**Product**
A 1:64 radio-controlled SUV with a live camera, ready to run on desks and indoor floors.

**Who it is for**
- Drivers and collectors aged 14 and over, who want to drive from the car's own view.
- Buyers order online from the brand's shop. The car arrives by parcel and must work at once, without tools or setting up.

**What it must do**
- Top speed of at least 2.5 km/h on a hard floor.
- Hold a gentle curve as well as full lock; lock to lock within 0.25 s; turn inside a 250 mm circle at low speed.
- Cross 0.5 mm steps, as at tile joints.
- Send 720p video to a phone, at least 100° wide and 15 frames a second.
- Keep control and picture at 20 m indoors.
- Light its headlamps.
- Run for 15 minutes with video on, at a mean draw of 1.5 W.
- Recharge within 45 minutes.

**The camera**
- It comes off by hand, so that the car can stand on a shelf as a scale model.
- It stays on under a pull of ten times its own weight, and can't go on the wrong way round.

**Limits**
- At most 75 x 36 x 44 mm with the camera on.
- At most 35 g.
- Works after a 900 mm drop, from a table or in its parcel.
- Dry indoor air at 25 °C.
- No small part may come loose in use.

**Must work with**
- One 3.7 V rechargeable cell.
- A standard USB-C plug (socket mouth 8.34 x 2.56 mm).
- A 2.4 GHz handset, and a phone's WiFi.

**Volume and maker**
- 100,000 a year.
- The maker moulds and assembles small plastic toys. Its moulds take four slides at most. Assembly is by hand, with screwdrivers and simple nests.

**Design reasoning**

**What 35 g allows**

The mass limit decides the body first. A zinc shell would feel right to a collector. In ABS with 1.2 mm walls, the shell comes to roughly 4 g. Zinc at 0.8 mm would weigh about 6.7/1.05 x 0.8/1.2 = 4.3 times that, or 17 g, and take the car past 40 g. It would also screen the radio. So the shell is ABS, with smoked polystyrene windows.

I budget 29.6 g, or 0.29 N. With the load shared evenly, each wheel carries 0.07 N. A 900 mm drop brings 0.0296 x 9.81 x 0.9 = 0.26 J.

The wheelbase is 41 mm. Steering takes the front, the drive takes the rear, and the main board lies between them with the cell above it. The board's socket and switch face down through the floor, so the visible body keeps its scale look.

**Rear drive**

A 6 x 10 mm coreless motor turns at 40,000 rpm unloaded and gives 0.3 mN·m stalled. On 12 mm tyres, 24:1 gives 3.8 km/h unloaded, and 3 km/h at 32,000 rpm.

Two stages with 9-tooth pinions would need wheels of about 44 teeth. At module 0.2, the one on the axle would reach down to 1.5 mm above the ground, which is inside the floor. Three stages of 9:27, 9:27 and 12:32 fit. The motor lies crosswise, because lengthwise it and its shaft would take 12.9 mm of the car's length, against 6 mm.

The rear tyres slip at about 0.29/2 x 0.8 x 6 = 0.7 N·mm. At 80% of its free speed the motor gives 0.06 x 24 x 0.75 = 1.1 N·mm at the axle, so the tyres let go before the motor labours.

The axle is 1.4 mm stainless wire in two brass bushes. The first two gears are pressed on 0.6 mm pins, which turn in slots of the chassis. The second pin stands only 1.2 mm behind the axle, so the axle's assembly slots cut away the front of its seats. Two keepers on the gear cover fill those slots and form the missing walls.

**Steering that holds a gentle curve**

A coil and magnet would be lighter, but it gives only left, straight and right. I use a 4 mm coreless motor, 120:1 of spur gears, and a potentiometer on the crank. The crank's 3 mm throw moves 4.1 mm knuckle arms, so 40° at the crank gives 28° at the wheels.

If both front tyres skid instead of rolling, the kingpins need 0.144 x 0.8 x 3.8 = 0.44 N·mm, which is 0.32 at the crank. The drive is rated at 1.2 N·mm there. At 400°/s, the 80° from lock to lock take 0.2 s.

The pivots have 0.06 mm of play, which I estimate at 3.4° in all at the wheels. The wheels trail their kingpins by 0.6 mm, and so centre themselves within it. The pivot sizes are held to 0.035 mm each way, on pin and hole alike, so the play can run from 0.13 mm, or about 7.4°, down to a pin 0.01 mm too thick for its hole. The mould pins and bores must be corrected after the first shots, until every pivot turns freely.

Each knuckle slides up 0.6 mm against a 0.1 N/mm spring with 0.9 mm of preload. On a 0.5 mm step that wheel carries 0.09 + 0.05 = 0.14 N. This is nearly the whole front load, so the other wheel only just touches.

The front wheels run on headed stainless pins. For a 10 N knock at the tyre's middle, the 1 mm tip at the knuckle's face sees 10 x 2.1 / 0.098 = 214 MPa. Cold-worked wire, which yields at about 500 MPa or more, should carry that, but a drop can exceed 10 N. The pin's load in a 900 mm drop has to be worked out before release, and its tip made thicker if it would bend.

**A camera that lets go**

Clips would need openings in the roof, and would be the first thing to break in a drop. Two pairs of 5 x 2.5 mm magnets leave the roof closed over them and release under a blow. Each magnet goes in from inside, behind 1 mm of ABS, so it can't fall out. With 0.15 mm of air between the skins, the magnets stand 2.15 mm apart.

I estimate 1.3 N a pair. Four sprung contacts push back with 0.8 N, which leaves 1.8 N to hold a pod of about 7 g (0.07 N). Opposite poles reject the pod when it is reversed. A tapered rim round the contacts takes side loads, and four rubber pads carry the pod.

The motors pull the cell's voltage down, so a converter under the roof holds the pod at 3.3 V. Placed there, it also keeps its heat out of the pod. An aluminium channel on the video chip spreads heat along the pod's walls. Air enters by four slots in the base and leaves by five in the top. My estimate for the pod's board is 65 to 75 °C, still to be tested.

**Energy and wiring**

The 110 mAh cell measures 20 x 15 x 6.6 mm. It has 0.8 mm to the steering plate's sockets in front and about 1.5 mm to the gear cover behind, so one 3 mm longer wouldn't fit. So the capacity comes from thickness. At 6 mm it would hold 0.1 Ah, and 3.7 x 0.1 / 1.5 x 60 = 14.8 minutes would miss the 15. At 6.6 mm it holds 3.7 x 0.11 = 0.41 Wh, which at 1.5 W is 16.3 minutes, before any reserve is kept. Its front edge lies about 0.4 mm under the windscreen; over its middle, where a pouch swells most, there are more than 2 mm. Charging at 0.2 A asks for a fast-charge grade, and for a charger with a thermistor and a timer.

Leads end in keyed plugs on the main board, except the radio's quarter-wave wire. No lead crosses a moving joint. The camera's ribbon plugs into the video board before the pod closes. I buy the motors, cell, camera module, video chip, antenna, thermal pad, potentiometer, switch, connectors, magnets, dowel pins and screws.

**Making 100,000**

At this number, moulds suit the shell, chassis, covers, gears, linkage and rims. The shell uses all four slides: one each side for windows and mirrors, one in front for lamps and intakes, and one behind for the tail lamps. The chassis keeps its seats open upward, so its mould needs no slide.

The crank and axle gears are acetal and run against nylon. Tyres are compression-moulded silicone. Axle and stub pins are headed from wire, bushes turned, springs coiled, the heat spreader stamped, and the pads die cut.

**Closing it, and opening it again**

The axle, two gear shafts and motor drop into the chassis from above, and the cover holds them. Rear wheels and lamp board follow, then the steering under its upper plate. The main board, cell tray and cell go in next. The roof harness is plugged in, the shell's nose hooks on a tongue, and its tail swings down over two buttresses. One screw from below holds it. For a repair, that screw and one plug free the shell. The motors sit on dabs of silicone that peel.

**Check against the brief**

- Size: met. 68 x 32 x 39.4 mm over mirrors and antenna, within 75 x 36 x 44 mm; about 32.5 mm wide at full lock.
- Mass: met, 29.6 g of the 35 g allowed.
- Speed: met by calculation, 3 km/h where 2.5 is asked.
- Steering: holding a gentle curve to be tested, because of the pivots' play; lock to lock met by calculation, 0.2 s against 0.25 s. The turning radius at the rear axle is 41/tan 28° = 77 mm, and the nose sweeps a circle of at most 213 mm, or 223 mm with the play against it, and about 237 mm with the loosest pivots. Both rear wheels are fixed to one axle, which pushes the car wider, so the 250 mm circle is to be tested. At 3 km/h that turn asks for 0.9 g, so the car may slide or tip.
- 0.5 mm steps: the travel is there; to be tested.
- Video: the camera module gives 720p and 120°; the view past the barrel's edge and the frame rate at the phone are to be tested.
- Range of 20 m: to be tested.
- Headlamps: met, two white LEDs.
- Run time: not shown. By rated capacity it is 3.7 x 0.11 / 1.5 x 60 = 16.3 minutes. The 15 minutes take 92% of the charge, which leaves only 8% in reserve, so they are to be tested. The draw of 0.4 A would empty the cell in about a quarter of an hour, and at that rate a cell gives less than its rating. If it gives under 0.101 Ah, new or worn, a cell of higher capacity must be found for the same room.
- Recharge: 33 minutes at full current, plus the tail of the charge; to be tested.
- Camera: removal by hand and one-way fit met; holding force about 25 times its weight by estimate, to be tested.
- Drop: missed. The model has no slipping link in the steering, so a hard knock on a turned wheel can strip the crank gear. Before release one must go between that gear and its crank, to hold against the motor but slip before the teeth strip. The torque at which it slips has to be worked out. The tie rod rises close under the gear, so room for the link must still be found. The rest of the car is to be drop tested too.
- Loose parts: to be tested.
- Heat at 25 °C: to be tested.
- USB-C and cell: met by the choice of parts, a socket with a mouth of 8.34 x 2.56 mm and one 3.7 V cell. Links to the handset and phone: to be tested.
- Working at once from the parcel: not shown. How each car is paired with its handset, centred in its steering and charged before packing has to be worked out.

design.py (build123d, millimetres) builds the pieces and their assembly, and ends with product, the parts list, where each made piece names the folder of its shop programs. Its other words: bodies: what moves as one, the first standing still; joins: how the copies of a body hold; joints: a tree, each at 0 in the pose drawn; holds_by: the pair that keeps a setting, or hand, or load; stops: copies that meet at the end of a range; loops: pins that close a linkage; couples: gears, screws, belts and cables; rolls: how it runs on the floor; springs: their two ends; cables: drawn only; order: each copy with the way it comes from, and how far; show: about six seconds of the product at work; along: threaded on before the wire is fixed; yearly: how many are made in a year; spec: the ratings, loads, sizes and flows of such a product; turn: leaves its place by turning; drives: what moves each axis; tolerances: datums, sizes and fits that matter, by piece. Part 1 of 2:

FILE: design.py
import functools
import math
from bisect import bisect
from itertools import accumulate

from build123d import *

# The nose points to -y; +x is the car's left side.

SIDES = (1, -1)
DRAFT, PIN_DRAFT = 1, 0.6  # degrees
WALL, SHELL = 1, 1.2
GLUE, PLAY = 0.04, 0.06  # a glue line; the running play of pivots and journals

# Wheels and axles
AXLE_Y, AXLE_Z = 20.5, 6
TYRE_D, TYRE_W, TYRE_SHOULDER, WHEEL_X = 12, 4, 0.9, 10.4
RIM_D, RIM_LIP_D, RIM_LIP_Z, RIM_W, SPOKES = 8.2, 8.8, 3, 3.9, 5
TYRE_BORE, TYRE_LIP_BORE = 7.8, 8.6  # as moulded; it stretches onto the rim
AXLE_D, AXLE_L, AXLE_END_D, AXLE_SEAT_D, AXLE_COLLAR_D, AXLE_COLLAR, AXLE_STEP = 1.4, 26.4, 1.2, 1.5, 2.2, 0.5, 0.2  # ends and seat over their knurls
BUSH_D, BUSH_L, BUSH_FLANGE_D, BUSH_FLANGE, BUSH_BORE, BUSH_CHAMFER, BUSH_X = 2.6, 1.6, 3.4, 0.5, 1.45, 0.3, 9.8
STUB_D, STUB_TIP_D, STUB_L, STUB_HEAD_D, STUB_HEAD, STUB_SEAT, STUB_JOURNAL = 1.2, 1, 6.4, 2, 0.5, 3.2, 3.3

# Shell. Rings of the hull: half-width, front, back, share of the height up to the deck
HULL_FOOT, ROOF_Z = 3, 23.8
HULL = [(14.2, -34.4, 33.6, 0), (14.15, -34.3, 33.5, 0.3), (14.1, -34.1, 33.4, 0.6), (14, -33.4, 33.25, 0.8), (13.6, -32, 32.8, 0.94), (12.4, -30, 31.5, 0.995), (9, -22, 28, 1), (6, -12, 24, 1)]
DECK_LINE = [(-35, 12.2), (-31, 14.2), (-27, 15.9), (-21, 17.2), (-15, 17.7), (-6, 17.7), (8, 18.3), (22, 19.2), (34, 18.6)]  # y, height on the middle line
DECK_CROWN = 0.005
# Rings of the cabin: half-width, front, back, height
CABIN = [(13.3, -21, 32.8, 14.5), (12.9, -17, 32.4, 17.5), (11.9, -12.4, 30.9, 20), (10.95, -8.4, 28.8, 22), (10.2, -5.2, 27.1, 23.2), (9, -2, 25.2, ROOF_Z)]
CABIN_TAPER = 0.022
SILL_Z, NOSE_Z, TAIL_Z = 4, 5.2, 5.5
ARCHES, FLARE_W, FLARE_H = [(-AXLE_Y, 7.9), (AXLE_Y, 7.3)], 1.2, 0.25  # y, radius; the front one clears a wheel that is steered and bottomed
WINDSCREEN = [(0, -16.2), (6, -15.6), (11.8, -13.1), (11.1, -8.8), (9.7, -4.9), (5, -4.7), (0, -4.6)]  # x, y
REAR_WINDOW = [(0, 31.5), (3, 31.5), (8.8, 30.6), (8.3, 27), (0, 27.3)]  # x, y
SIDE_WINDOWS = [[(-7.2, 17.4), (4, 18), (4.6, 22.5), (0.4, 22.3), (-3.6, 20.9), (-7.2, 18.7)],  # y, z
                [(6.4, 18.1), (16.6, 18.8), (15.8, 22.5), (6.9, 22.6)],
                [(18.7, 18.9), (23, 19.3), (24.3, 20.6), (23.7, 21.9), (22.2, 22.4), (17.9, 22.5)]]
HEADLAMP = [(6.8, 12.9), (7.3, 12), (9.5, 11.8), (11.9, 11.9), (12.7, 13), (12.2, 14.4), (10.6, 14.95), (8.5, 14.6), (7.2, 13.8)]  # x, z
LAMP_SLIT_Z, LAMP_STRIP = (12.8, 13.7), (8.8, 11.9, 9.8, 10.7)  # both as wide as the melt needs
LAMP_DEPTH_Y, LENS_DEPTH = -27.1, 2.6
INTAKES = [[(-5, 7.8), (5, 7.8), (5.8, 10.3), (-5.8, 10.3)], *([(s * 6.7, 7.3), (s * 11, 7.1), (s * 11.3, 8.6), (s * 7.2, 8.8)] for s in SIDES)]  # x, z
TAIL_LAMP, TAIL_DEPTH_Y = [(6, 13.4), (11.8, 13), (11.8, 15.9), (6.8, 15.9)], 29.8  # x, z
BONNET_SEAM = [(12, -15.5), (10.6, -21.7), (8.7, -27.2)]  # x, y
SEAM, SEAM_DEPTH = 0.4, 0.2
NOZZLE_Y, NOZZLE_D, NOZZLE_Z = -18.1, 1, 17.85  # the washer's nozzle on the bonnet
GRILLE_BAR_X, GRILLE_BAR = 4.2, 0.8
FLANGE, GRILLE_BACK = 1.2, 1.35  # behind the panes and the intakes
MIRROR = [(12.2, -9, 17.2, 3.2, 2), (14.2, -8.8, 17.35, 2.4, 1.6), (16, -8.4, 17.5, 0.9, 0.9)]  # x, y, z, length, height
LUG_Y, LUG_Z, LUG_TOP = 30, 3.7, 8.5
TONGUE_W, TONGUE_Z, TONGUE_Y, TONGUE_ROOT = 7, (6.3, 7.4), -32.8, -31.55
BUTTRESS_X, BUTTRESS_Y, BUTTRESS_TOP, SHELL_GAP = (3, 4.2), (29.2, 32.2, 33.2), 7.5, 0.1  # the chassis' two stops in the tail: root, face, ledge
PLATE_PADS = [(s * 6.6, -AXLE_Y) for s in SIDES]  # under the bonnet

# Pod. Rings: half-width, front, back, height
PAD, PAD_SIZE, PAD_CORNER, PAD_AT = 0.5, (4, 8), 1.5, (6.7, 5.8)  # either side of each screw
POD_Z, POD_TOP = ROOF_Z + PAD, 36.5
POD = [(11, -5.7, 23.7, POD_Z), (10.9, -5.5, 23.6, 29), (10.8, -5, 23.5, 33), (10.5, -4, 23.3, 35), (9.4, -1.5, 22.8, 36.1), (7.4, 4, 22, POD_TOP)]
POD_INSIDE = [(9.8, -4.5, 22.5, POD_Z), (9.7, -4.3, 22.4, 29), (9.6, -3.8, 22.3, 32.7), (9.3, -2.8, 22.1, 34.2), (8.4, -0.8, 21.7, 34.85), (6.8, 4.4, 21.1, POD_TOP - SHELL)]
POD_CORNER = (10, 13)
LENS_Z, BARREL_D, BARREL_Y, BARREL_BACK, BARREL_BORE = 29.8, 13, -12.3, -5.2, 10.6
VENTS, VENT_Y, VENT_PITCH, VENT_L, VENT_W = 5, 8.5, 2.9, 12.2, 1
AERIAL_Y, AERIAL_D, AERIAL_TOP = VENT_Y + (VENTS - 1) * VENT_PITCH, 2.8, 39.4
MAGNET_D, MAGNET_H, MAGNET_SKIN, MAGNET_SEAT_D, MAGNETS_Y, CONTACT_Y = 5, 2.5, WALL, 6.9, (3.2, 18.8), 11  # each magnet lies behind a skin of plastic
POD_SEAT_Z = ROOF_Z + 0.15  # the pod's magnet seats hang just clear of the roof, so that it stands on its pads
ROOF_MAGNET_Z, POD_MAGNET_Z = ROOF_Z - MAGNET_SKIN - MAGNET_H, POD_SEAT_Z + MAGNET_SKIN
CONTACT_TOP = ROOF_Z - SHELL - 0.7  # room under the roof for the harness' solder joints
POGO_PINS, POGO_SLOT = [(x, 0) for x in (-3, -1, 1, 3)], (7.7, 1.7)
PILOT, PILOT_Z, PILOT_TAPER, PILOT_PLAY = (9.5, 3.5), CONTACT_TOP + 0.3, 15, 0.1  # the tapered rim round the pins, at its tip
INLETS, INLET = [(s * 6.5, y) for s in SIDES for y in (-2, 0.3)], (4, 1.1)  # air comes in over the windscreen
POD_SCREWS = [(s * 7.2, CONTACT_Y) for s in SIDES]
VIDEO_Z, VIDEO_T, VIDEO_SIZE, VIDEO_Y = 28.3, 0.8, (18.8, 21), 11.6
VIDEO_REST_X = (2.7, 4)  # ribs on the magnet seats
CHIP_Y, CHIP, CHIP_H, HEAT_PAD = 13.2, 7, 0.9, 0.5
SPREADER_W, SPREADER_T, SPREADER_H, SPREADER_TONGUE = 18.7, 0.5, 2.9, 10.6
SPREADER_FINS, SPREADER_WEB = (-11.2, 6.8), (-3.8, -0.2, 4.2)  # y from the chip: the fins' ends; the tongue's tip, the web's front and back
CAMERA_BACK_Y, HOLDER, HOLDER_T = -0.4, 8.5, 2.8
RIBBON_Y, RIBBON_SOCKET = 2.3, (17.5, 4.4, 2)  # its mouth; FPC socket, 24 ways at 0.5 pitch

# Chassis and what it carries
FLOOR_Z, FLOOR_TOP = 1.4, 2.4
SCREW_D, PILOT_D, CLEAR_D, HEAD_ROOM_D = 1.2, 0.92, 1.35, 2.8
SHORT_SCREW, LONG_SCREW, PILOT_DEPTH = 4, 7, 4
POST_D, FOOT_D, SOCKET_D, SPIGOT = 2.9, 3.3, 4.7, 0.5
BOARD_Z, BOARD_T, BOARD_SIZE, BOARD_Y = 7, 1, (25.2, 21.6), -0.6
BOARD_SCREWS = [(s * 10.7, -1.5) for s in SIDES]
BOARD_EAR = (-8.7, 13.6)  # its inner edge and its end, at the right rear corner
BOARD_RESTS = [(-9.9, 12), *((s * x, y) for s in SIDES for x, y in ((8.4, -10.6), (7.4, 9.6)))]
USB_AT, USB_SIZE, USB_MOUTH = (0, -1.5), (8.94, 3.26, 5.5), (8.34, 2.56)  # USB Type-C receptacle
USB_LEGS, SWITCH_PINS = [(x, y) for x in (-2.4, 2.4) for y in (-2.15, 2.15)], [(x, 0) for x in (-2.5, 0, 2.5)]
USB_PEGS = [(s * 3.75, 0) for s in SIDES]
SWITCH_AT, SWITCH_TRAVEL, SWITCH_LEVER, SWITCH_WINDOW, SWITCH_DISH = (0, 7.3), 2, 2.5, (7, 3), 0.7
GLOW_AT = [(s * 10.2, y) for s in SIDES for y in (-7.6, 5.4)]
CHARGE_LAMP_AT = (-7.2, -2.4)
JST_SH, JST_SUR = dict(pitch=1, deep=2.9, high=4.25, plug=5, mated=6.3, ears=1), dict(pitch=0.8, deep=2, high=1.75, plug=2, mated=2.5, ears=0)
PLUGS = {"Roof harness": (JST_SH, 4, (-10.3, 4), 0), "Cell": (JST_SH, 2, (10.5, 7.2), 180), "Drive": (JST_SUR, 2, (-10.7, 10.85), 0),  # series, ways, place, turn
         "Steering": (JST_SUR, 5, (-10.6, -7.4), 0), "Lamp": (JST_SUR, 2, (9.9, 2.25), 270)}
TRAY_Z, TRAY_T, TRAY_W, TAPE, TAPE_SIZE, TAPE_CORNER = 9.6, 1.2, 15.4, 0.5, (12, 16), 1
CELL_SIZE = (15, 20, 6.6)  # its front edge lies close under the windscreen
LAMP_BOARD_Z, LAMP_BOARD_T, LAMP_SCREW, LAMP_PEG, LAMP_LED = 9.4, 0.8, (0, -29.4), (3, -29.4), (7.7, -28.5)
CONTACT_SIZE, CONTACT_T, CONTACT_PEGS, CONTACT_LEDGE_X = (14.4, 8.4), 0.8, [(5.9, -2.6), (-5.9, -1)], (5.3, 6.5)

# Holes for soldered leads
LEAD_HOLE = 0.6
RADIO_HOLE = (11.2, -10.1)
LAMP_BOARD_HOLES, CONTACT_HOLES = [(-3, -28.4), (-4.6, -28.4)], [(x, 2.9) for x in (-4.4, -2.8, -1.2, 0.4)]

# Gears
MODULE, SHIFT, BACKLASH, PRESSURE = 0.2, 0.4, 0.02, 20
PINION_TEETH, WHEEL_TEETH, SECOND_TEETH, AXLE_TEETH, CRANK_TEETH = 9, 27, 12, 32, 40
WHEEL_FACE, PINION_FACE, GEAR_STEP, GEAR_PIN, END_PLAY = 1, 1.3, 1.2, 0.6, 0.1
GEAR_BORE, PRESS_BORE, PIN_SEAT_D = GEAR_PIN + PLAY, GEAR_PIN - 0.03, GEAR_PIN - 0.01  # running; pressed in nylon; pressed in ABS
GATE_R, GATE_POCKET_D, GATE_POCKET = 1.5, 0.9, 0.4
STAGE = MODULE * (PINION_TEETH + WHEEL_TEETH) / 2
AXLE_STAGE = MODULE * (SECOND_TEETH + AXLE_TEETH) / 2
CRANK_STAGE = MODULE * (PINION_TEETH + CRANK_TEETH) / 2

# Rear drive, 9:27, 9:27 and 12:32
DRIVE_MOTOR = dict(d=6, length=10, shaft=0.8, out=2.9)
SECOND_Y = AXLE_Y + 1.2  # nearly over the axle, so that the first gear's pinion stays clear of the axle gear
FIRST_Y, PIN_Z = SECOND_Y - STAGE, AXLE_Z + math.sqrt(AXLE_STAGE**2 - (SECOND_Y - AXLE_Y) ** 2)
SPLIT_Z = PIN_Z + GEAR_BORE / 2
MOTOR_Y = FIRST_Y - math.sqrt(STAGE**2 - (SPLIT_Z - PIN_Z) ** 2)
MOTOR_X, GEARBOX_X, GEARBOX_Y, GEAR_ROOM_X, GEAR_ROOM_Y = 1.3, (1.3, 7.7), (11.9, 25.9), (2.6, 6.4), (12.9, 24.9)
FIRST_X, DRIVE_PIN_L, AXLE_HUB = 2.75, 5, 2.4
DRIVE_PIN_X, AXLE_GEAR_X = (sum(GEAR_ROOM_X) - DRIVE_PIN_L) / 2, FIRST_X + 2 * GEAR_STEP + WHEEL_FACE
KEEPER_W, KEEPER_H, KEEPER_LEAD = 2 * (SECOND_Y - AXLE_Y) - GEAR_BORE, 2, 0.3  # the gear cover's two tabs in the axle's slots
CRADLES_X = (-7.6, -1)
COVER_SCREWS = [(-3.6, 23.6), (8.6, 12.9)]


def stepped(start, steps):
    """The places reached by steps of a length at an angle."""
    places = [start]
    for length, angle in steps:
        places.append((places[-1][0] + length * math.cos(math.radians(angle)), places[-1][1] + length * math.sin(math.radians(angle))))
    return places[1:]


# Steering, 9:27 three times and 9:40
STEER_MOTOR = dict(d=4, length=8, shaft=0.7, out=1.7)
KINGPIN_X, KINGPIN_D, KNUCKLE_Z, ARM, BUMP = 8.6, 1.2, (4, 7.6), 4.1, 0.6
TRAIL = 0.6  # the wheels run behind their kingpins, and so centre themselves in the linkage's play
KINGPIN_Y, PIVOT_D = -AXLE_Y - TRAIL, KINGPIN_D + PLAY
CRANK_AT, THROW, CRANK_Z, CRANK_SWING = (0, -20), 3, 8.05, 40
LOCK = math.degrees(math.asin(THROW * math.sin(math.radians(CRANK_SWING)) / ARM))
ROD_Z, ROD_Y, ARM_PIN_TOP = 6.2, KINGPIN_Y + ARM, 9
CRANK_FOOT_D, PIVOTS = 1, [CRANK_AT, *((s * KINGPIN_X, KINGPIN_Y) for s in SIDES)]
STEER_AT = stepped(CRANK_AT, [(CRANK_STAGE, 205), (STAGE, -58), (STAGE, -8), (STAGE, 13)])  # three gear pins and the motor
STEER_GEAR_Z = [8 + k * GEAR_STEP for k in range(3)]
GEAR_H = WHEEL_FACE + PINION_FACE
STEER_MOTOR_Z, MOTOR_SEAT_Z, COLLAR_Z, STEER_PIN_L = 11.2, 7.7, 10.4, 6
STEER_PIN_Z = [z - sunk for z, sunk in zip(STEER_GEAR_Z, (3.7, 3.7, 2.8))]  # their feet; only the pin beside the motor reaches into the upper plate
PLATE_Z, PLATE_FRONT, PLATE_SPIGOT, PLATE_ROOM, PLATE_SCREWS = 13, -27.1, 1.6, 0.2, [(s * 4.6, -13.9) for s in SIDES]
POT, POT_H, POT_TAGS_X = 6, 1.8, (-1.6, 0, 1.6)
SPRING_WIRE, SPRING_D, SPRING_COILS, SPRING_FREE, SPRING_L = 0.15, 2.1, 6, 6.3, PLATE_Z - KNUCKLE_Z[1]

UP = (Align.CENTER, Align.CENTER, Align.MIN)
DOWN = (Align.CENTER, Align.CENTER, Align.MAX)
FRONT = Plane(origin=(0, 0, 0), x_dir=(1, 0, 0), z_dir=(0, -1, 0))  # x, z


def eased(xs, ys, x):
    """A curve through the given values that never overshoots them."""
    rates = [(q - p) / (b - a) for a, b, p, q in zip(xs, xs[1:], ys, ys[1:])]
    slopes = [rates[0], *(2 * p * q / (p + q) if p * q > 0 else 0 for p, q in zip(rates, rates[1:])), rates[-1]]
    k = min(max(bisect(xs, x) - 1, 0), len(rates) - 1)
    h = xs[k + 1] - xs[k]
    t = (x - xs[k]) / h
    return (1 + 2 * t) * (1 - t) ** 2 * ys[k] + t * (1 - t) ** 2 * h * slopes[k] + t * t * (3 - 2 * t) * ys[k + 1] + t * t * (t - 1) * h * slopes[k + 1]


def quarter(across, along, aspect, count=16):
    """Evenly spaced points on a quarter of a rounded oblong of half-size 1."""
    turns = [math.pi / 4 * (1 - math.cos(k * math.pi / 2000)) for k in range(2000)]
    fine = [*((math.sin(t) ** (2 / across), math.cos(t) ** (2 / along)) for t in turns), (1, 0)]
    run = [0, *accumulate(math.hypot(b[0] - a[0], aspect * (b[1] - a[1])) for a, b in zip(fine, fine[1:]))]
    spots = [(bisect(run, s := run[-1] * k / count) - 1, s) for k in range(count)]
    return [tuple(a + (b - a) * (s - run[i]) / (run[i + 1] - run[i]) for a, b in zip(fine[i], fine[i + 1])) for i, s in spots]


def plan(front, back, aspect):
    """A whole ring from its front and back corners, starting in the middle of the back."""
    half = [*quarter(*back, aspect), (1, 0), *((x, -y) for x, y in quarter(*front, aspect)[::-1])]
    return [(-x, y) for x, y in half] + half[-2:0:-1]


def lofted(rows, outline, height, inset, foot, head, taper=0.0):
    """A smooth solid through rings (half-width, front, back, level), moved in by inset, and flat at its foot and head."""
    rows = [[eased(range(len(rows)), column, k / 3) for column in zip(*rows)] for k in range(3 * len(rows) - 2)]
    rings = [[Vector(x := w * u * (1 - taper * (v + 1)), y := (front + back + v * (back - front)) / 2, height(x, y, level)) for u, v in outline] for w, front, back, level in rows]
    moved = []
    for k, ring in enumerate(rings):
        below, above = rings[max(k - 1, 0)], rings[min(k + 1, len(rings) - 1)]
        moved.append([p - (ring[(i + 1) % len(ring)] - ring[i - 1]).cross(above[i] - below[i]).normalized() * inset for i, p in enumerate(ring)])
    moved[0] = [a + (b - a) * ((foot - inset / 2 - a.Z) / (b.Z - a.Z)) for a, b in zip(moved[0], moved[1])]
    moved[-1] = [Vector(p.X, p.Y, head - inset) for p in moved[-1]]
    return Solid.make_loft([Wire([Edge.make_spline(ring, periodic=True, parameters=list(range(len(ring) + 1)))]) for ring in moved])


@functools.cache
def hull(inset=0.0):
    deck = lambda x, y, share: HULL_FOOT + share * (eased(*zip(*DECK_LINE), y) - DECK_CROWN * x * x - HULL_FOOT)
    return lofted(HULL, plan((2.9, 10), (3.3, 14), 2.4), deck, inset, HULL_FOOT, 18.2)


@functools.cache
def cabin(inset=0.0):
    return lofted(CABIN, plan((2.7, 14), (3, 16), 1.8), lambda x, y, z: z, inset, CABIN[0][3], ROOF_Z, CABIN_TAPER)


def pod(rings):
    return lofted(rings, plan(POD_CORNER, POD_CORNER, 1.3), lambda x, y, z: z, 0, POD_Z, rings[-1][3])


def block(x, y, z):
    """A box between the pairs of limits."""
    return Solid.make_box(*(max(p) - min(p) for p in (x, y, z)), Plane((min(x), min(y), min(z))))


def drafted(x, y, z, draft=DRAFT):
    """A wall on the limits x and y that narrows from z[0] toward z[1]."""
    lean = abs(z[1] - z[0]) * math.tan(math.radians(draft))
    ring = lambda h, d: Wire.make_polygon([(min(x) + d, min(y) + d, h), (max(x) - d, min(y) + d, h), (max(x) - d, max(y) - d, h), (min(x) + d, max(y) - d, h)])
    return Solid.make_loft([ring(z[0], 0), ring(z[1], lean)], ruled=True)


def post(at, d, foot, tip, draft=DRAFT):
    """A drafted post or core pin, d across at its tip."""
    wide = d / 2 + abs(tip - foot) * math.tan(math.radians(draft))
    plane = Plane((*at, foot), z_dir=(0, 0, tip - foot))
    return Solid.make_cone(wide, d / 2, abs(tip - foot), plane) if draft else Solid.make_cylinder(d / 2, abs(tip - foot), plane)


def lead_in(at, d, mouth, depth):
    """A chamfer in the mouth of an upright hole; depth is negative where the hole goes down."""
    return post(at, d, mouth, mouth + depth, 45)


def cross_bore(y, z, d, x):
    return Solid.make_cylinder(d / 2, max(x) - min(x), Plane((min(x), y, z), z_dir=(1, 0, 0)))


def both_sides(half):
    """A whole outline from its left half, which starts and ends on the middle line."""
    return [*half[1:-1], *((-x, y) for x, y in half[-2:0:-1])]


def rounded(points, radius, grow=0.0):
    with BuildSketch() as outline:
        add(Face(Wire.make_polygon(points)))
        if grow:
            offset(amount=grow, kind=Kind.INTERSECTION)
        fillet(outline.vertices(), radius + grow)
    return outline.sketch


def prism(outline, plane, start, end):
    """The outline on that plane, run through from start to end along the plane's normal."""
    with BuildPart() as run:
        with BuildSketch(plane.offset(start)):
            add(outline)
        extrude(amount=end - start, dir=plane.z_dir)
    return run.part


# Shell and what is glued into it

def arch(y, radius):
    """A wheel arch as seen from the side; its legs spread by 3 degrees."""
    c, s = math.cos(math.radians(3)), math.sin(math.radians(3))
    top = [(y + way * radius * c, AXLE_Z + radius * s) for way in SIDES]
    feet = [(y + way * (radius + AXLE_Z * s) / c, 0) for way in SIDES]
    return Face(Wire([Edge.make_three_point_arc(top[0], (y, AXLE_Z + radius), top[1]), *Wire.make_polygon([top[1], feet[1], feet[0], top[0]], close=False).edges()]))


def windscreen_outline(grow=0.0):
    mid, low, corner, side, top, brow, head = [(x + grow * (k in (2, 3, 4)), y + grow * (-1, -1, -1, 0, 1, 1, 1)[k]) for k, (x, y) in enumerate(WINDSCREEN)]
    flip = lambda p: (-p[0], p[1])
    curves = [[flip(corner), flip(low), mid, low, corner], [corner, side, top], [top, brow, head, flip(brow), flip(top)], [flip(top), flip(side), flip(corner)]]
    with BuildSketch() as outline:
        with BuildLine():
            for curve in curves:
                Spline(*curve)
        make_face()
        fillet(outline.vertices(), 0.5)
    return outline.sketch


def rear_window_outline(grow=0.0):
    with BuildSketch() as outline:
        add(rounded(both_sides(REAR_WINDOW), 0.9, grow))
    return outline.sketch


def side_window_outlines(grow=0.0):
    with BuildSketch() as outline:
        for window in SIDE_WINDOWS:
            add(rounded(window, 0.5, grow))
    return outline.sketch


def headlamp_outline(grow=0.0):
    """Both lamps, the strips under them and the slit between them."""
    x0, x1, z0, z1 = LAMP_STRIP
    mx, mz = (sum(c) / len(c) for c in zip(*HEADLAMP))
    lamp = [(x + grow * (x - mx) / math.hypot(x - mx, z - mz), z + grow * (z - mz) / math.hypot(x - mx, z - mz)) for x, z in HEADLAMP]
    with BuildSketch() as outline:
        with BuildLine():
            Spline(*lamp, periodic=True)
        make_face()
        with Locations(((x0 + x1) / 2, (z0 + z1) / 2)):
            SlotOverall(x1 - x0 + 2 * grow, z1 - z0 + 2 * grow)
        with Locations((x0 + 0.9, z1 + 0.6)):
            Rectangle(1 + 2 * grow, 1.9)  # neck that ties the strip to the lamp
        mirror(about=Plane.YZ)
        with Locations((0, sum(LAMP_SLIT_Z) / 2)):
            Rectangle(2 * mx, LAMP_SLIT_Z[1] - LAMP_SLIT_Z[0] + 2 * grow)
    return outline.sketch


def intake_outlines(grow=0.0):
    with BuildSketch() as outline:
        for intake in INTAKES:
            add(rounded(intake, 0.5, grow))
    return outline.sketch


def tail_lamp_outline(side, grow=0.0):
    return rounded([(side * x, z) for x, z in TAIL_LAMP][::side], 0.7, grow)


def pilot(top, grow=0.0):
    """The tapered rim round the pogo pins, solid; grown, it is its socket in the roof."""
    with BuildPart() as rim:
        with BuildSketch(Plane.XY.offset(PILOT_Z)):
            with Locations((0, CONTACT_Y)):
                SlotOverall(*(size + 2 * grow for size in PILOT))
        extrude(amount=top - PILOT_Z, taper=-PILOT_TAPER)
    return rim.part


@functools.cache
def shell_skin():
    """The outside of the shell, solid, with its details and openings."""
    with BuildPart() as seams:
        with BuildSketch(Plane.XY.offset(14)):
            with BuildLine():
                left, right = ([(x + way * SEAM / 2, y) for x, y in BONNET_SEAM] for way in SIDES)
                ThreePointArc(*left), ThreePointArc(*right)
                Line(left[0], right[0]), Line(left[-1], right[-1])
            make_face()
        extrude(amount=5, dir=(0, 0, 1))
        mirror(about=Plane.YZ)
        add(hull(SEAM_DEPTH), mode=Mode.SUBTRACT)
    with BuildPart() as flares:
        with BuildSketch(Plane.YZ.offset(12)):
            add([arch(y, radius + FLARE_W) for y, radius in ARCHES])
        extrude(amount=4, dir=(1, 0, 0))
        add(block((0, 16), (-32, 32), (HULL_FOOT + 0.5, 16)), mode=Mode.INTERSECT)
        mirror(about=Plane.YZ)
        add(hull(-FLARE_H), mode=Mode.INTERSECT)
    with BuildPart() as mirrors:
        for x, y, z, long, high in MIRROR:
            with BuildSketch(Plane.YZ.offset(x)):
                with Locations((y, z)):
                    Ellipse(long / 2, high / 2)
        loft()
        mirror(about=Plane.YZ)
    with BuildPart() as skin:
        add(hull())
        add(seams.part, mode=Mode.SUBTRACT)
        add(cabin())
        add(flares.part)
        add(mirrors.part)
        add(post((0, NOZZLE_Y), NOZZLE_D - 0.3, NOZZLE_Z - 0.6, NOZZLE_Z, 25))
        openings = [prism(windscreen_outline(), Plane.XY, 14, 26), prism(rear_window_outline(), Plane.XY, 15, 26),
                    prism(side_window_outlines(), Plane.YZ, 7, 16), prism(side_window_outlines(), Plane.YZ, -16, -7),
                    prism(headlamp_outline(), FRONT, -LAMP_DEPTH_Y, 36), prism(intake_outlines(), FRONT, 29, 36),
                    *(prism(tail_lamp_outline(s), FRONT, -35, -TAIL_DEPTH_Y) for s in SIDES)]
        for opening in openings:
            add(opening, mode=Mode.SUBTRACT)
        add(pilot(ROOF_Z + 1, PILOT_PLAY), mode=Mode.SUBTRACT)
        add(lug_way(), mode=Mode.SUBTRACT)
    return skin.part


def lug_way():
    """The room over the screw lug, which is formed through the rear window; its sides lean by 3 degrees, where steel shuts on steel."""
    with BuildPart() as way:
        for z, grow, back in ((LUG_TOP, 0, LUG_Y + 1.35), (20, 0.6, REAR_WINDOW[0][1])):
            with BuildSketch(Plane.XY.offset(z)):
                Polygon(*both_sides([(0, 0), (1.7 + grow, LUG_Y - 1.7 - grow), (1.7 + grow, LUG_Y + 0.6 + grow / 2), (0.7 + grow, back), (0, 0)]), align=None)
        loft(ruled=True)
    return way.part


@functools.cache
def shell_room():
    """All that lies inside and under the shell, less its lug, seats and pads."""
    with BuildPart() as under:
        with BuildSketch(Plane.YZ):
            Polygon((-60, -15), (60, -15), (60, TAIL_Z), (32, TAIL_Z), (AXLE_Y, SILL_Z), (-AXLE_Y, SILL_Z), (-32, NOSE_Z), (-60, NOSE_Z), align=None)
            add([arch(y, radius) for y, radius in ARCHES])
        extrude(amount=40, both=True)
    with BuildPart() as fittings:  # screw lug on its rib, magnet seats, the contact board's ledges and pegs, and pads that back the upper plate
        add(post((0, LUG_Y), POST_D, LUG_TOP, LUG_Z))
        add(drafted((-0.9, 0.9), (LUG_Y + 0.6, 32.9), (19, TAIL_Z + 0.2), 0.7))
        add(post((0, LUG_Y), PILOT_D, LUG_Z, LUG_Z + 3.8, PIN_DRAFT), mode=Mode.SUBTRACT)
        for y in MAGNETS_Y:
            add(post((0, y), MAGNET_SEAT_D, ROOF_Z - 0.5, ROOF_MAGNET_Z))
        for s in SIDES:
            add(drafted([s * x for x in CONTACT_LEDGE_X], (CONTACT_Y - 3.9, CONTACT_Y + 3.9), (ROOF_Z - 0.5, CONTACT_TOP)))
        for x, y in CONTACT_PEGS:
            add(post((x, CONTACT_Y + y), 1, CONTACT_TOP, CONTACT_TOP - CONTACT_T - 0.2))
        for at in PLATE_PADS:
            add(post(at, 1.4, 16.4, PLATE_Z + WALL + 0.15))
    with BuildPart() as room:
        add(hull(SHELL))
        add(cabin(SHELL))
        add(under.part)
        add(fittings.part, mode=Mode.SUBTRACT)
        add(lug_way(), mode=Mode.SUBTRACT)
        for y in MAGNETS_Y:
            add(post((0, y), MAGNET_D + 2 * GLUE, ROOF_MAGNET_Z - 0.5, ROOF_MAGNET_Z + MAGNET_H, 0))
            add(lead_in((0, y), MAGNET_D + 2 * GLUE, ROOF_MAGNET_Z, 0.2))
    return room.part


def make_body_shell():
    with BuildPart() as shell:
        add(shell_skin())
        add(shell_room(), mode=Mode.SUBTRACT)
    return shell.part


def glazed(pane, flange, back):
    """Panes flush with the cabin, on a flange that lies against its inside; back is how far the flange reaches in."""
    with BuildPart() as rim:
        add(flange)
        add(cabin(SHELL), mode=Mode.INTERSECT)
    with BuildPart() as glass:
        add(pane)
        add(cabin(), mode=Mode.INTERSECT)
        add(rim.part)
        add(Pos(back) * cabin(SHELL), mode=Mode.SUBTRACT)
    return glass.part


def make_windscreen():
    flange = rounded(both_sides([(0, -16.6), (6, -16), (8, -15), (7, -3.7), (0, -3.7)]), 0.5)
    return glazed(prism(windscreen_outline(-GLUE), Plane.XY, 16, 25), prism(flange, Plane.XY, 14.8, 25), (0, 0, -FLANGE))


def make_rear_window():
    flange = rounded([(-7, 26.2), (7, 26.2), (7, 29), (-7, 29)], 0.5)
    return glazed(prism(rear_window_outline(-GLUE), Plane.XY, 17.2, 25), prism(flange, Plane.XY, 17.2, 25), (0, -FLANGE / 2, -FLANGE))


@functools.cache
def make_left_windows():
    flange = rounded([(-6.5, 16.5), (23, 18.2), (22.5, 21.4), (1, 21.4), (-6.5, 18)], 0.5)
    return glazed(prism(side_window_outlines(-GLUE), Plane.YZ, 8.1, 15), prism(flange, Plane.YZ, 5, 15), (-FLANGE, 0, 0))


def make_right_windows():
    with BuildPart() as glass:
        add(make_left_windows())
        mirror(about=Plane.YZ, mode=Mode.REPLACE)
    return glass.part


def lens(outline, end):
    """A plug flush with the hull, at its nose (-1) or tail (1)."""
    with BuildPart() as glass:
        add(outline)
        add(hull(), mode=Mode.INTERSECT)
        add(Pos(0, -end * LENS_DEPTH, 0) * hull(), mode=Mode.SUBTRACT)
    return glass.part


def make_headlamp_lens():
    return lens(prism(headlamp_outline(-GLUE), FRONT, -LAMP_DEPTH_Y, 36), -1)


def make_left_tail_lens():
    return lens(prism(tail_lamp_outline(1, -GLUE), FRONT, -35, -TAIL_DEPTH_Y), 1)


def make_right_tail_lens():
    return lens(prism(tail_lamp_outline(-1, -GLUE), FRONT, -35, -TAIL_DEPTH_Y), 1)


def make_grille():
    backing = rounded(both_sides([(0, 5.1), (9.6, 5.1), (9.6, 9.1), (6.2, 9.1), (6.2, 10.9), (0, 10.9)]), 0.4)
    with BuildPart() as plate:
        add(prism(backing, FRONT, 28, 36))
        add(hull(SHELL), mode=Mode.INTERSECT)
    with BuildPart() as gaps:
        for z in (8.25, 9.3):  # between the slats
            add(block((-6.2, 6.2), (-36, -29), (z, z + 0.5)))
        for s in SIDES:  # two upright bars cross them
            add(block((s * GRILLE_BAR_X - GRILLE_BAR / 2, s * GRILLE_BAR_X + GRILLE_BAR / 2), (-37, -28), (7, 11)), mode=Mode.SUBTRACT)
        add(hull(0.6), mode=Mode.SUBTRACT)
    with BuildPart() as grille:
        add(prism(intake_outlines(-GLUE), FRONT, 29.6, 36))
        add(hull(0.3), mode=Mode.INTERSECT)
        add(gaps.part, mode=Mode.SUBTRACT)
        add(plate.part)
        add(Pos(0, GRILLE_BACK, 0) * hull(SHELL), mode=Mode.SUBTRACT)
        add(block((-TONGUE_W / 2, TONGUE_W / 2), (-35, -31), (TONGUE_Z[0] - 0.1, TONGUE_Z[1] + 0.1)), mode=Mode.SUBTRACT)  # takes the chassis' tongue
    return grille.part


# Chassis and its covers

def axle_slot(x):
    """The way down for the rear axle."""
    r = AXLE_D / 2 + 0.15
    with BuildPart() as slot:
        with BuildSketch(Plane.YZ.offset(x[0])):
            with BuildLine():
                Polyline((AXLE_Y - r, AXLE_Z), (AXLE_Y - r - 0.1, SPLIT_Z + 1), (AXLE_Y + r + 0.1, SPLIT_Z + 1), (AXLE_Y + r, AXLE_Z))
                ThreePointArc((AXLE_Y + r, AXLE_Z), (AXLE_Y, AXLE_Z - r), (AXLE_Y - r, AXLE_Z))
            make_face()
        extrude(amount=x[1] - x[0], dir=(1, 0, 0))
    return slot.part


def pin_slot(y):
    """A gear's pin runs in this slot, under the cover; its ends set the gear's end play, and its mouth is flared."""
    r = GEAR_BORE / 2
    with BuildPart() as slot:
        with BuildSketch(Plane.YZ.offset(DRIVE_PIN_X - END_PLAY / 2)):
            with BuildLine():
                Polyline((y - r, PIN_Z), (y - r, PIN_Z + 0.1), (y - r - 0.5, PIN_Z + 0.6), (y + r + 0.5, PIN_Z + 0.6), (y + r, PIN_Z + 0.1), (y + r, PIN_Z))
                ThreePointArc((y + r, PIN_Z), (y, PIN_Z - r), (y - r, PIN_Z))
            make_face()
        extrude(amount=DRIVE_PIN_L + END_PLAY, dir=(1, 0, 0))
    return slot.part


def drive_seats():
    """Seats that the chassis and the gear cover share: motor, its nose and the bushes."""
    return [cross_bore(MOTOR_Y, SPLIT_Z, DRIVE_MOTOR["d"] + GLUE, (MOTOR_X - DRIVE_MOTOR["length"] - 0.1, MOTOR_X + 0.05)),
            cross_bore(MOTOR_Y, SPLIT_Z, 2.3, (MOTOR_X, GEAR_ROOM_X[0] + 0.3)),
            *(cross_bore(AXLE_Y, AXLE_Z, BUSH_D, (s * 8.4, s * 10.3)) for s in SIDES)]


def make_chassis():
    ear = [(x, KINGPIN_Y + y) for x, y in ((7.2, -3.4), (9.5, -1.25), (10.2, 0), (9.5, 1.25), (7.2, 3.4))]
    kingpins = [(s * KINGPIN_X, KINGPIN_Y) for s in SIDES]
    floor = [(0, TONGUE_ROOT), (5, TONGUE_ROOT), (9.4, -30.6), (9.4, -29), (7.2, -28), *ear, (7.2, -13), (9, -11.8), (13, -11.8), (13, 13.4), (BUSH_X, 14), (BUSH_X, 29.8), (6, 31.7), (0, 31.7)]
    with BuildPart() as chassis:
        with BuildSketch(Plane.XY.offset(FLOOR_Z)):
            add(rounded(both_sides(floor), 0.6))
        extrude(amount=FLOOR_TOP - FLOOR_Z)
        with BuildSketch(Plane.XY.offset(FLOOR_TOP)):  # valances and sills
            add(Face(Wire.make_polygon(both_sides([(0, TONGUE_ROOT), (4.8, TONGUE_ROOT), (9.2, -30.5), (9.2, -29.35), (4.7, -30.45), (0, -30.45)]))))
            add(Face(Wire.make_polygon(both_sides([(0, 30.5), (5.7, 30.5), (9.6, 28.45), (9.6, 29.7), (6, 31.6), (0, 31.6)]))))
            with Locations(*[(s * 12.3, 0.8) for s in SIDES]):
                Rectangle(WALL, 24)
        extrude(amount=2.4, dir=(0, 0, 1), taper=DRAFT)
        # Nose: post for the lamp board, with the tongue that holds the shell
        add(post(LAMP_SCREW, POST_D, FLOOR_TOP, LAMP_BOARD_Z))
        add(drafted((-5, 5), (LAMP_SCREW[1] - 0.7, LAMP_SCREW[1] + 0.7), (FLOOR_TOP, LAMP_BOARD_Z)))
        add(post(LAMP_PEG, 0.9, LAMP_BOARD_Z, LAMP_BOARD_Z + LAMP_BOARD_T))
        add(drafted((-TONGUE_W / 2, TONGUE_W / 2), (TONGUE_ROOT, LAMP_SCREW[1]), (FLOOR_TOP, TONGUE_Z[1])))
        with BuildSketch(Plane.XY.offset(TONGUE_Z[0])):
            with Locations((0, TONGUE_Y)):
                Trapezoid(TONGUE_W - 0.9, 2, 100, align=(Align.CENTER, Align.MIN))
        extrude(amount=TONGUE_Z[1] - TONGUE_Z[0])
        chamfer(chassis.edges().group_by(Axis.Y)[0].sort_by(Axis.Z)[-1], 0.25)
        # Steering: kingpin eyes, gear posts, motor socket, potentiometer pocket, posts for the upper plate
        for at in kingpins:
            add(post(at, POST_D, FLOOR_TOP, KNUCKLE_Z[0]))
        for at, z in zip(STEER_AT, STEER_GEAR_Z):
            add(post(at, 2.4, FLOOR_TOP, z - 0.05))
        add(post(STEER_AT[3], STEER_MOTOR["d"] + 2 * WALL, FLOOR_Z, MOTOR_SEAT_Z))
        add(block((-POT / 2 - 1.1, POT / 2 + 1.1), (CRANK_AT[1] - POT / 2 - 1.1, CRANK_AT[1] + 2), (FLOOR_TOP, FLOOR_TOP + 1.3)))
        for at in PLATE_SCREWS:
            add(post(at, POST_D, FLOOR_TOP, PLATE_Z))
        for at in BOARD_SCREWS:
            add(post(at, POST_D, FLOOR_TOP, BOARD_Z))
        for at in BOARD_RESTS:
            add(post(at, 1.2, FLOOR_TOP, BOARD_Z))
        # Rear drive: gearbox walls, motor cradles and end stop, bush walls, posts for the cover, seat of the shell's lug
        add(drafted((GEARBOX_X[0] - 0.1, GEARBOX_X[1] + 0.1), (GEARBOX_Y[0] - 0.1, GEARBOX_Y[1] + 0.1), (FLOOR_TOP, SPLIT_Z), 0.7))
        for x in CRADLES_X:
            add(drafted((x - 0.6, x + 0.6), (MOTOR_Y - 4, MOTOR_Y + 4), (FLOOR_TOP, SPLIT_Z)))
        add(drafted((-BUSH_X, CRADLES_X[0]), (MOTOR_Y - 0.7, MOTOR_Y + 0.7), (FLOOR_TOP, SPLIT_Z - 1.8), 0.6))
        for s in SIDES:
            add(drafted((s * (BUSH_X - 1.1), s * BUSH_X), (AXLE_Y - 2.4, AXLE_Y + 2.4), (FLOOR_TOP, AXLE_Z), 0.7))
        for at in COVER_SCREWS:
            add(post(at, POST_D, FLOOR_TOP, SPLIT_Z + SPIGOT))
        add(post((0, LUG_Y), 4.6, FLOOR_Z, LUG_Z))
        for s in SIDES:  # buttresses: the shell's tail drops over them, so that knocks pass by its lug
            add(drafted([s * x for x in BUTTRESS_X], BUTTRESS_Y[:2], (FLOOR_Z, BUTTRESS_TOP), 0.6))
            add(drafted([s * x for x in BUTTRESS_X], BUTTRESS_Y[::2], (FLOOR_Z, TAIL_Z - SHELL_GAP), 0.6))
        chamfer(chassis.edges().filter_by_position(Axis.Z, BUTTRESS_TOP, BUTTRESS_TOP).group_by(Axis.Y)[-1], 0.5)
        add(drafted(GEAR_ROOM_X, GEAR_ROOM_Y, (SPLIT_Z + 1, FLOOR_TOP), 0.6), mode=Mode.SUBTRACT)
        add(axle_slot((GEARBOX_X[0] - 0.3, GEARBOX_X[1] + 0.3)), mode=Mode.SUBTRACT)
        add(drive_seats(), mode=Mode.SUBTRACT)
        add([pin_slot(y) for y in (FIRST_Y, SECOND_Y)], mode=Mode.SUBTRACT)
        add(drafted((-POT / 2 - 0.1, POT / 2 + 0.1), (CRANK_AT[1] - POT / 2 - 0.1, CRANK_AT[1] + 4), (MOTOR_SEAT_Z + 0.1, FLOOR_TOP), PIN_DRAFT), mode=Mode.SUBTRACT)
        can_foot = STEER_MOTOR_Z - STEER_MOTOR["length"]
        add(post(STEER_AT[3], STEER_MOTOR["d"] + GLUE, MOTOR_SEAT_Z + 0.1, can_foot, PIN_DRAFT), mode=Mode.SUBTRACT)
        add(post(STEER_AT[3], STEER_MOTOR["d"] - 1, can_foot, FLOOR_TOP), mode=Mode.SUBTRACT)
        add(Pos(*STEER_AT[3], 0) * Rot(0, 0, -15) * drafted((-0.8, 0.8), (0, 3.4), (MOTOR_SEAT_Z + 0.1, FLOOR_TOP)), mode=Mode.SUBTRACT)  # slit for the leads
        for at, z, foot in zip(STEER_AT, STEER_GEAR_Z, STEER_PIN_Z):
            add(post(at, PIN_SEAT_D, z, foot, 0), mode=Mode.SUBTRACT)
            add(lead_in(at, PIN_SEAT_D, z, -0.2), mode=Mode.SUBTRACT)
        for at in kingpins:
            add(post(at, PIVOT_D, KNUCKLE_Z[0], FLOOR_Z, 0), mode=Mode.SUBTRACT)
            add(lead_in(at, PIVOT_D, KNUCKLE_Z[0], -0.2), mode=Mode.SUBTRACT)
        add(lead_in(CRANK_AT, CRANK_FOOT_D + PLAY, FLOOR_TOP, -0.2), mode=Mode.SUBTRACT)
        for at, top in [(LAMP_SCREW, LAMP_BOARD_Z), *((p, PLATE_Z) for p in PLATE_SCREWS), *((p, BOARD_Z) for p in BOARD_SCREWS), *((p, SPLIT_Z + SPIGOT) for p in COVER_SCREWS)]:
            add(post(at, PILOT_D, top + 0.1, top - PILOT_DEPTH, PIN_DRAFT), mode=Mode.SUBTRACT)
        add(block((-1.7, 1.7), (LUG_Y - 2.6, 33), (LUG_Z, 6)), mode=Mode.SUBTRACT)
        add(post((0, LUG_Y), HEAD_ROOM_D, FLOOR_Z, LUG_Z - WALL), mode=Mode.SUBTRACT)
        with BuildSketch(Plane.XY.offset(FLOOR_Z)):  # through the floor
            with Locations((0, LUG_Y)):
                Circle(CLEAR_D / 2)
            with Locations(CRANK_AT):
                Circle((CRANK_FOOT_D + PLAY) / 2)
            with Locations(USB_AT):
                SlotOverall(USB_SIZE[0] + 0.4, USB_SIZE[1] + 0.4)
            with Locations(SWITCH_AT):
                RectangleRounded(*SWITCH_WINDOW, 1)
            with Locations(*GLOW_AT):
                SlotOverall(5, 2.4, rotation=90)
            with Locations(CHARGE_LAMP_AT):
                Circle(0.6)
        extrude(amount=LUG_Z - FLOOR_Z, mode=Mode.SUBTRACT)
        with BuildSketch(Plane.XY.offset(FLOOR_Z + SWITCH_DISH)):  # a dish for the fingertip
            with Locations(SWITCH_AT):
                RectangleRounded(*SWITCH_WINDOW, 1)
        extrude(amount=-SWITCH_DISH, taper=-45, mode=Mode.SUBTRACT)
    return chassis.part


def gear_hood(x, y, high, radius):
    with BuildPart() as hood:
        add(drafted(x, y, (SPLIT_Z, SPLIT_Z + high)))
        fillet(hood.edges().group_by(Axis.Z)[-1].filter_by(Axis.X), radius)
    return hood.part


def gear_room():
    return gear_hood(GEAR_ROOM_X, GEAR_ROOM_Y, 3, 2.7)


def make_gear_cover():
    can_end = MOTOR_X - DRIVE_MOTOR["length"]
    deck = [(can_end + 0.3, MOTOR_Y - 4), (GEARBOX_X[0], MOTOR_Y - 4), (GEARBOX_X[0], GEARBOX_Y[0]), (BUSH_X, GEARBOX_Y[0]), (BUSH_X, AXLE_Y + 2.4),
            (GEARBOX_X[1], AXLE_Y + 2.4), (GEARBOX_X[1], GEARBOX_Y[1]), (GEARBOX_X[0], GEARBOX_Y[1]), (GEARBOX_X[0], AXLE_Y + 2.4), (-BUSH_X, AXLE_Y + 2.4), (-BUSH_X, AXLE_Y - 2.3), (can_end + 0.3, AXLE_Y - 2.3)]
    with BuildPart() as saddle:
        add(cross_bore(MOTOR_Y, SPLIT_Z, DRIVE_MOTOR["d"] + 2 * WALL, (can_end + 0.3, GEARBOX_X[0] + 0.3)))
        split(bisect_by=Plane.XY.offset(SPLIT_Z))
        add(drafted((can_end + 0.3, 4), (MOTOR_Y - 6, MOTOR_Y + 6), (SPLIT_Z, SPLIT_Z + 5)), mode=Mode.INTERSECT)
    with BuildPart() as cover:
        with BuildSketch(Plane.XY.offset(SPLIT_Z)):
            Polygon(*deck, align=None)
        extrude(amount=SHELL)
        add(gear_hood(GEARBOX_X, GEARBOX_Y, 3 + SHELL, 3.6))
        add(saddle.part)
        for wall in zip(GEARBOX_X, GEAR_ROOM_X):  # keepers: they plug the axle's slots, and are the front walls of the second gear's bearings
            add(drafted(wall, (AXLE_Y - KEEPER_W / 2, AXLE_Y + KEEPER_W / 2), (SPLIT_Z, SPLIT_Z - KEEPER_H)))
        chamfer(cover.edges().group_by(Axis.Z)[0], KEEPER_LEAD)
        for s in SIDES:  # legs that hold the bushes down
            add(drafted((s * (BUSH_X - 1.1), s * BUSH_X), (AXLE_Y - 2.3, AXLE_Y + 2.4), (SPLIT_Z, AXLE_Z), 0.7))
        for at in COVER_SCREWS:
            add(post(at, POST_D + 2 * WALL, SPLIT_Z, SPLIT_Z + SPIGOT + WALL))
            add(post(at, HEAD_ROOM_D - 0.2, 15, SPLIT_Z + SPIGOT + WALL), mode=Mode.SUBTRACT)
        add(gear_room(), mode=Mode.SUBTRACT)
        add(drive_seats(), mode=Mode.SUBTRACT)
        for at in COVER_SCREWS:
            add(post(at, POST_D + 0.1, SPLIT_Z, SPLIT_Z + SPIGOT), mode=Mode.SUBTRACT)
            add(post(at, CLEAR_D, SPLIT_Z, SPLIT_Z + 2, 0), mode=Mode.SUBTRACT)
    return cover.part

def make_upper_plate():
    """Its two sockets guide it down before any shaft meets its hole; the gear pin beside the motor's collar then locates it."""
    ear = [(x, KINGPIN_Y + y) for x, y in ((7, -2.1), (10.1, -1.4), (10.1, 1.4), (7, 2.5))]
    outline = [(0, PLATE_FRONT), (3.4, PLATE_FRONT), (6.6, -25.6), *ear, (6.4, -11.9), (2.6, -11.9), (2, -16), (0, -16)]
    top, motor, can = PLATE_Z + WALL, STEER_AT[3], STEER_MOTOR["d"]
    wheel_room = lambda at: post(at, MODULE * WHEEL_TEETH + 0.5, COLLAR_Z - 1, PLATE_Z, PIN_DRAFT)
    thrust = [z + GEAR_H + END_PLAY for z in STEER_GEAR_Z]
    with BuildPart() as plate:
        with BuildSketch(Plane.XY.offset(PLATE_Z)):
            add(rounded(both_sides(outline), 0.7))
        extrude(amount=WALL)
        for at in PLATE_SCREWS:
            add(post(at, SOCKET_D + PLATE_ROOM, top, PLATE_Z - PLATE_SPIGOT))
        add(post(motor, can + 1.8, top, COLLAR_Z))  # collar round the top of the motor's can
        for at, z, wheel in zip(STEER_AT, thrust, STEER_AT[1:3]):  # bosses that hold the gears down, relieved for the next wheel
            add(post(at, 2, PLATE_Z, z))
            add(wheel_room(wheel), mode=Mode.SUBTRACT)
        add(post(STEER_AT[2], 1.6, PLATE_Z, thrust[2]))
        add(post(STEER_AT[2], 1.8, top, top + 0.5))
        add(post(motor, can + 0.03, COLLAR_Z, STEER_MOTOR_Z + 0.05, 0), mode=Mode.SUBTRACT)
        add(lead_in(motor, can + 0.03, COLLAR_Z, 0.25), mode=Mode.SUBTRACT)
        add(post(motor, can - 1, COLLAR_Z, PLATE_Z + END_PLAY), mode=Mode.SUBTRACT)
        for at in PLATE_SCREWS:
            add(post(at, POST_D + PLATE_ROOM, PLATE_Z - PLATE_SPIGOT, PLATE_Z), mode=Mode.SUBTRACT)
            add(lead_in(at, POST_D + PLATE_ROOM, PLATE_Z - PLATE_SPIGOT, 0.35), mode=Mode.SUBTRACT)
        add(post(STEER_AT[2], GEAR_PIN + 0.04, thrust[2], STEER_PIN_Z[2] + STEER_PIN_L + 0.2, 0), mode=Mode.SUBTRACT)
        add(lead_in(STEER_AT[2], GEAR_PIN + 0.04, thrust[2], 0.2), mode=Mode.SUBTRACT)
        for at in PIVOTS:
            add(post(at, PIVOT_D, PLATE_Z, top, 0), mode=Mode.SUBTRACT)
            add(lead_in(at, PIVOT_D, PLATE_Z, 0.22), mode=Mode.SUBTRACT)
        with Locations(Plane.XY.offset(top)):
            with Locations(*PLATE_SCREWS, motor):
                Hole(CLEAR_D / 2)
    return plate.part


def make_cell_tray():
    with BuildPart() as tray:
        with BuildSketch(Plane.XY.offset(TRAY_Z)):
            with Locations((0, BOARD_Y)):
                RectangleRounded(TRAY_W, CELL_SIZE[1], 1)
            with Locations((0, BOARD_SCREWS[0][1])):
                SlotOverall(2 * BOARD_SCREWS[0][0] + FOOT_D + 0.2, FOOT_D + 0.2)
        extrude(amount=TRAY_T)
        for at in BOARD_SCREWS:
            add(post(at, FOOT_D, TRAY_Z, BOARD_Z + BOARD_T))
        add(post(USB_AT, 1.6, TRAY_Z, BOARD_Z + BOARD_T))  # backs the charging socket
        with Locations(Plane.XY.offset(TRAY_Z + TRAY_T)):
            with Locations(*BOARD_SCREWS):
                Hole(CLEAR_D / 2)
    return tray.part


# Gears

def teeth(count, shift):
    """Involute teeth, the first on +x."""
    pitch, slope = MODULE * count / 2, math.radians(PRESSURE)
    base, tip, root = pitch * math.cos(slope), pitch + MODULE * (0.95 + shift), pitch - MODULE * (1.25 - shift)
    involute = lambda a: math.tan(a) - a
    half = lambda r: (math.pi / 2 + 2 * shift * math.tan(slope) - BACKLASH / MODULE) / count + involute(slope) - involute(math.acos(min(base / r, 1)))
    spot = lambda r, a: (r * math.cos(a), r * math.sin(a))
    edges, step = [], 2 * math.pi / count
    for a in (k * step for k in range(count)):
        rise, fall = ([spot(r, a + way * half(r)) for r in (root, base, (2 * base + tip) / 3, tip)] for way in (-1, 1))
        edges += [Edge.make_line(*rise[:2]), Edge.make_three_point_arc(*rise[1:]), Edge.make_line(rise[3], fall[3]),
                  Edge.make_three_point_arc(*fall[:0:-1]), Edge.make_line(fall[1], fall[0]), Edge.make_line(fall[0], spot(root, a + step - half(root)))]
    return Face(Wire(edges))


def pinion(shaft):
    with BuildPart() as gear:
        extrude(teeth(PINION_TEETH, SHIFT), PINION_FACE)
        Hole(shaft / 2 - 0.006)
    return gear.part


def make_drive_pinion():
    return pinion(DRIVE_MOTOR["shaft"])


def make_steering_pinion():
    return pinion(STEER_MOTOR["shaft"])


def gate_pocket():
    """Sinks the gate's scar under a wheel's running face."""
    return post((GATE_R, 0), GATE_POCKET_D, 0, GATE_POCKET, 15)


def compound(small, bore):
    with BuildPart() as gear:
        extrude(teeth(WHEEL_TEETH, -SHIFT), WHEEL_FACE)
        extrude(teeth(small, SHIFT), WHEEL_FACE + PINION_FACE)
        add(gate_pocket(), mode=Mode.SUBTRACT)
        Hole(bore / 2)
        add(lead_in((0, 0), bore, GEAR_H, -0.12), mode=Mode.SUBTRACT)
    return gear.part


def make_compound_gear():
    return compound(PINION_TEETH, GEAR_BORE)


def make_first_gear():
    return compound(PINION_TEETH, PRESS_BORE)


def make_second_gear():
    return compound(SECOND_TEETH, PRESS_BORE)


def make_axle_gear():
    with BuildPart() as gear:
        extrude(teeth(AXLE_TEETH, -SHIFT), WHEEL_FACE)
        Cylinder(1.35, AXLE_HUB, align=UP)
        add(gate_pocket(), mode=Mode.SUBTRACT)
        Hole(AXLE_SEAT_D / 2 - 0.025)
        chamfer(gear.edges().filter_by(GeomType.CIRCLE).group_by(Axis.Z)[-1].sort_by(SortBy.RADIUS)[0], 0.15)
    return gear.part


def make_crank_gear():
    pot_top = FLOOR_TOP + POT_H + 0.05 - CRANK_Z
    with BuildPart() as gear:
        extrude(teeth(CRANK_TEETH, -SHIFT), WHEEL_FACE)
        add(post((0, 0), 1.9, WHEEL_FACE, PLATE_Z - 0.1 - CRANK_Z))
        add(post((0, 0), KINGPIN_D, WHEEL_FACE, PLATE_Z + WALL - CRANK_Z, 0))
        add(post((0, 0), 1.75, 0, pot_top, 0.6))
        with BuildSketch(Plane.XY.offset(pot_top)):  # the flat turns the potentiometer
            Circle(0.7)
            with Locations((0, -1.02)):
                Rectangle(2, 1, mode=Mode.SUBTRACT)
        extrude(amount=-POT_H + 0.1)
        add(post((0, 0), CRANK_FOOT_D, pot_top, FLOOR_Z + 0.1 - CRANK_Z, 0))
        add(post((0, THROW), KINGPIN_D, 0, ROD_Z - 0.3 - CRANK_Z, 0))
        for z in (PLATE_Z + WALL, ROD_Z - 0.3, FLOOR_Z + 0.1):  # the three ends lead in
            chamfer(gear.edges().filter_by(GeomType.CIRCLE).filter_by_position(Axis.Z, z - CRANK_Z - 0.01, z - CRANK_Z + 0.01), 0.15)
    return gear.part


# Steering linkage and wheels

def make_knuckle():
    """Stands on its kingpin axis, with the stub axle on z = 0; it serves both sides."""
    low, high = (z - AXLE_Z for z in KNUCKLE_Z)
    r, stop, tip = KINGPIN_D / 2, PLATE_Z + 0.05 - BUMP - AXLE_Z, PLATE_Z + WALL + 0.4 - AXLE_Z
    with BuildPart() as knuckle:
        with BuildSketch(Plane.XZ):
            Polygon((0, -4.4), (r - 0.2, -4.4), (r, -4.1), (r, low), (1.15, low), (1.15, high), (r + 0.2, high), (r + 0.2, stop),
                    (r, stop + 0.2), (r, tip - 0.5), (r - 0.3, tip), (0, tip), align=None)
        revolve(axis=Axis.Z)
        with Locations((0, TRAIL)):
            Cylinder(1.25, 2 * (WHEEL_X + STUB_SEAT - STUB_JOURNAL - KINGPIN_X), rotation=(0, 90, 0))
        with BuildSketch(Plane.XY.offset(ROD_Z - AXLE_Z)):
            SlotCenterPoint((0, ARM / 2), (0, ARM), 1.9)
        extrude(amount=-1)
        add(post((0, ARM), KINGPIN_D, ROD_Z - AXLE_Z, ARM_PIN_TOP - AXLE_Z, 0))
        chamfer(knuckle.edges().filter_by_position(Axis.Z, ARM_PIN_TOP - AXLE_Z, ARM_PIN_TOP - AXLE_Z).filter_by(GeomType.CIRCLE), 0.3)
        with Locations((0, TRAIL)):
            Cylinder(STUB_TIP_D / 2 - 0.025, 5, rotation=(0, 90, 0), mode=Mode.SUBTRACT)
    return knuckle.part


def make_tie_rod():
    stop = PLATE_SCREWS[0][0] - POST_D / 2 - 0.12 - ARM * math.sin(math.radians(LOCK + 2))
    with BuildPart() as rod:
        with BuildSketch():
            Rectangle(2 * KINGPIN_X, 1.6)
            with Locations(*[(s * KINGPIN_X, 0) for s in SIDES]):
                Circle(1.45)
            RectangleRounded(3.2, 3.4, 0.7)
            with Locations((0, -1.7)):  # its tail meets the plate's posts at full lock
                RectangleRounded(2 * stop, 6.4, 0.7, align=(Align.CENTER, Align.MIN))
            with Locations(*[(s * KINGPIN_X, 0) for s in SIDES]):
                Circle(PIVOT_D / 2, mode=Mode.SUBTRACT)
            SlotOverall(1.9, PIVOT_D, rotation=90, mode=Mode.SUBTRACT)
        extrude(amount=WALL)
    return rod.part


def make_front_spring():
    with BuildPart() as spring:
        Cylinder(SPRING_D / 2, SPRING_L, align=UP)
        Hole(SPRING_D / 2 - SPRING_WIRE)
    return spring.part


def make_stub_pin():
    with BuildPart() as pin:
        Cylinder(STUB_HEAD_D / 2, STUB_HEAD, align=UP)
        fillet(pin.edges().sort_by(Axis.Z)[-1], 0.25)
        Cylinder(STUB_D / 2, STUB_JOURNAL, align=DOWN)  # its shoulder stops on the knuckle
        Cylinder(STUB_TIP_D / 2, STUB_L, align=DOWN)
        chamfer(pin.edges().sort_by(Axis.Z)[0], 0.15)
    return pin.part


def rim(bore):
    """Five spokes; z = 0 is the inner face."""
    with BuildPart() as wheel:
        with BuildSketch(Plane.XZ):
            Polygon((0, 0), (1.7, 0), (1.75, 2.6), (3.05, 2.6), (3.1, 0), (RIM_D / 2, 0), (RIM_D / 2, RIM_LIP_Z), (RIM_LIP_D / 2, RIM_LIP_Z), (RIM_LIP_D / 2, RIM_W), (3.9, RIM_W), (3.6, 3.55), (1.7, 3.8), (0, 3.8), align=None)
        revolve(axis=Axis.Z)
        with BuildSketch(Plane.XY.offset(2.6)):  # windows between the spokes, their shape
            with PolarLocations(0, SPOKES):
                add(rounded([(1.85, -0.55), (2.8, -1.1), (3, 0), (2.8, 1.1), (1.85, 0.55)], 0.3))
        extrude(amount=2, mode=Mode.SUBTRACT)
        add(bore, mode=Mode.SUBTRACT)
    return wheel.part


def make_front_rim():
    return rim([post((0, 0), STUB_D + PLAY, 0, 4, 0), post((0, 0), STUB_HEAD_D + 0.25, 4, STUB_SEAT - 0.1)])


def make_rear_rim():
    bore = AXLE_END_D - 0.04
    return rim([post((0, 0), bore, 0, AXLE_L / 2 - WHEEL_X + 0.1, 0), Solid.make_cone(AXLE_D / 2, bore / 2, AXLE_STEP * (AXLE_D - bore) / (AXLE_D - AXLE_END_D))])


def make_tyre():
    with BuildPart() as tyre:
        with BuildSketch(Plane.XZ) as section:
            Polygon((TYRE_BORE / 2, 0), (TYRE_D / 2, 0), (TYRE_D / 2, TYRE_W), (TYRE_LIP_BORE / 2, TYRE_W), (TYRE_LIP_BORE / 2, RIM_LIP_Z), (TYRE_BORE / 2, RIM_LIP_Z), align=None)
            fillet(section.vertices().group_by(Axis.X)[-1], TYRE_SHOULDER)
        revolve(axis=Axis.Z)
    return tyre.part
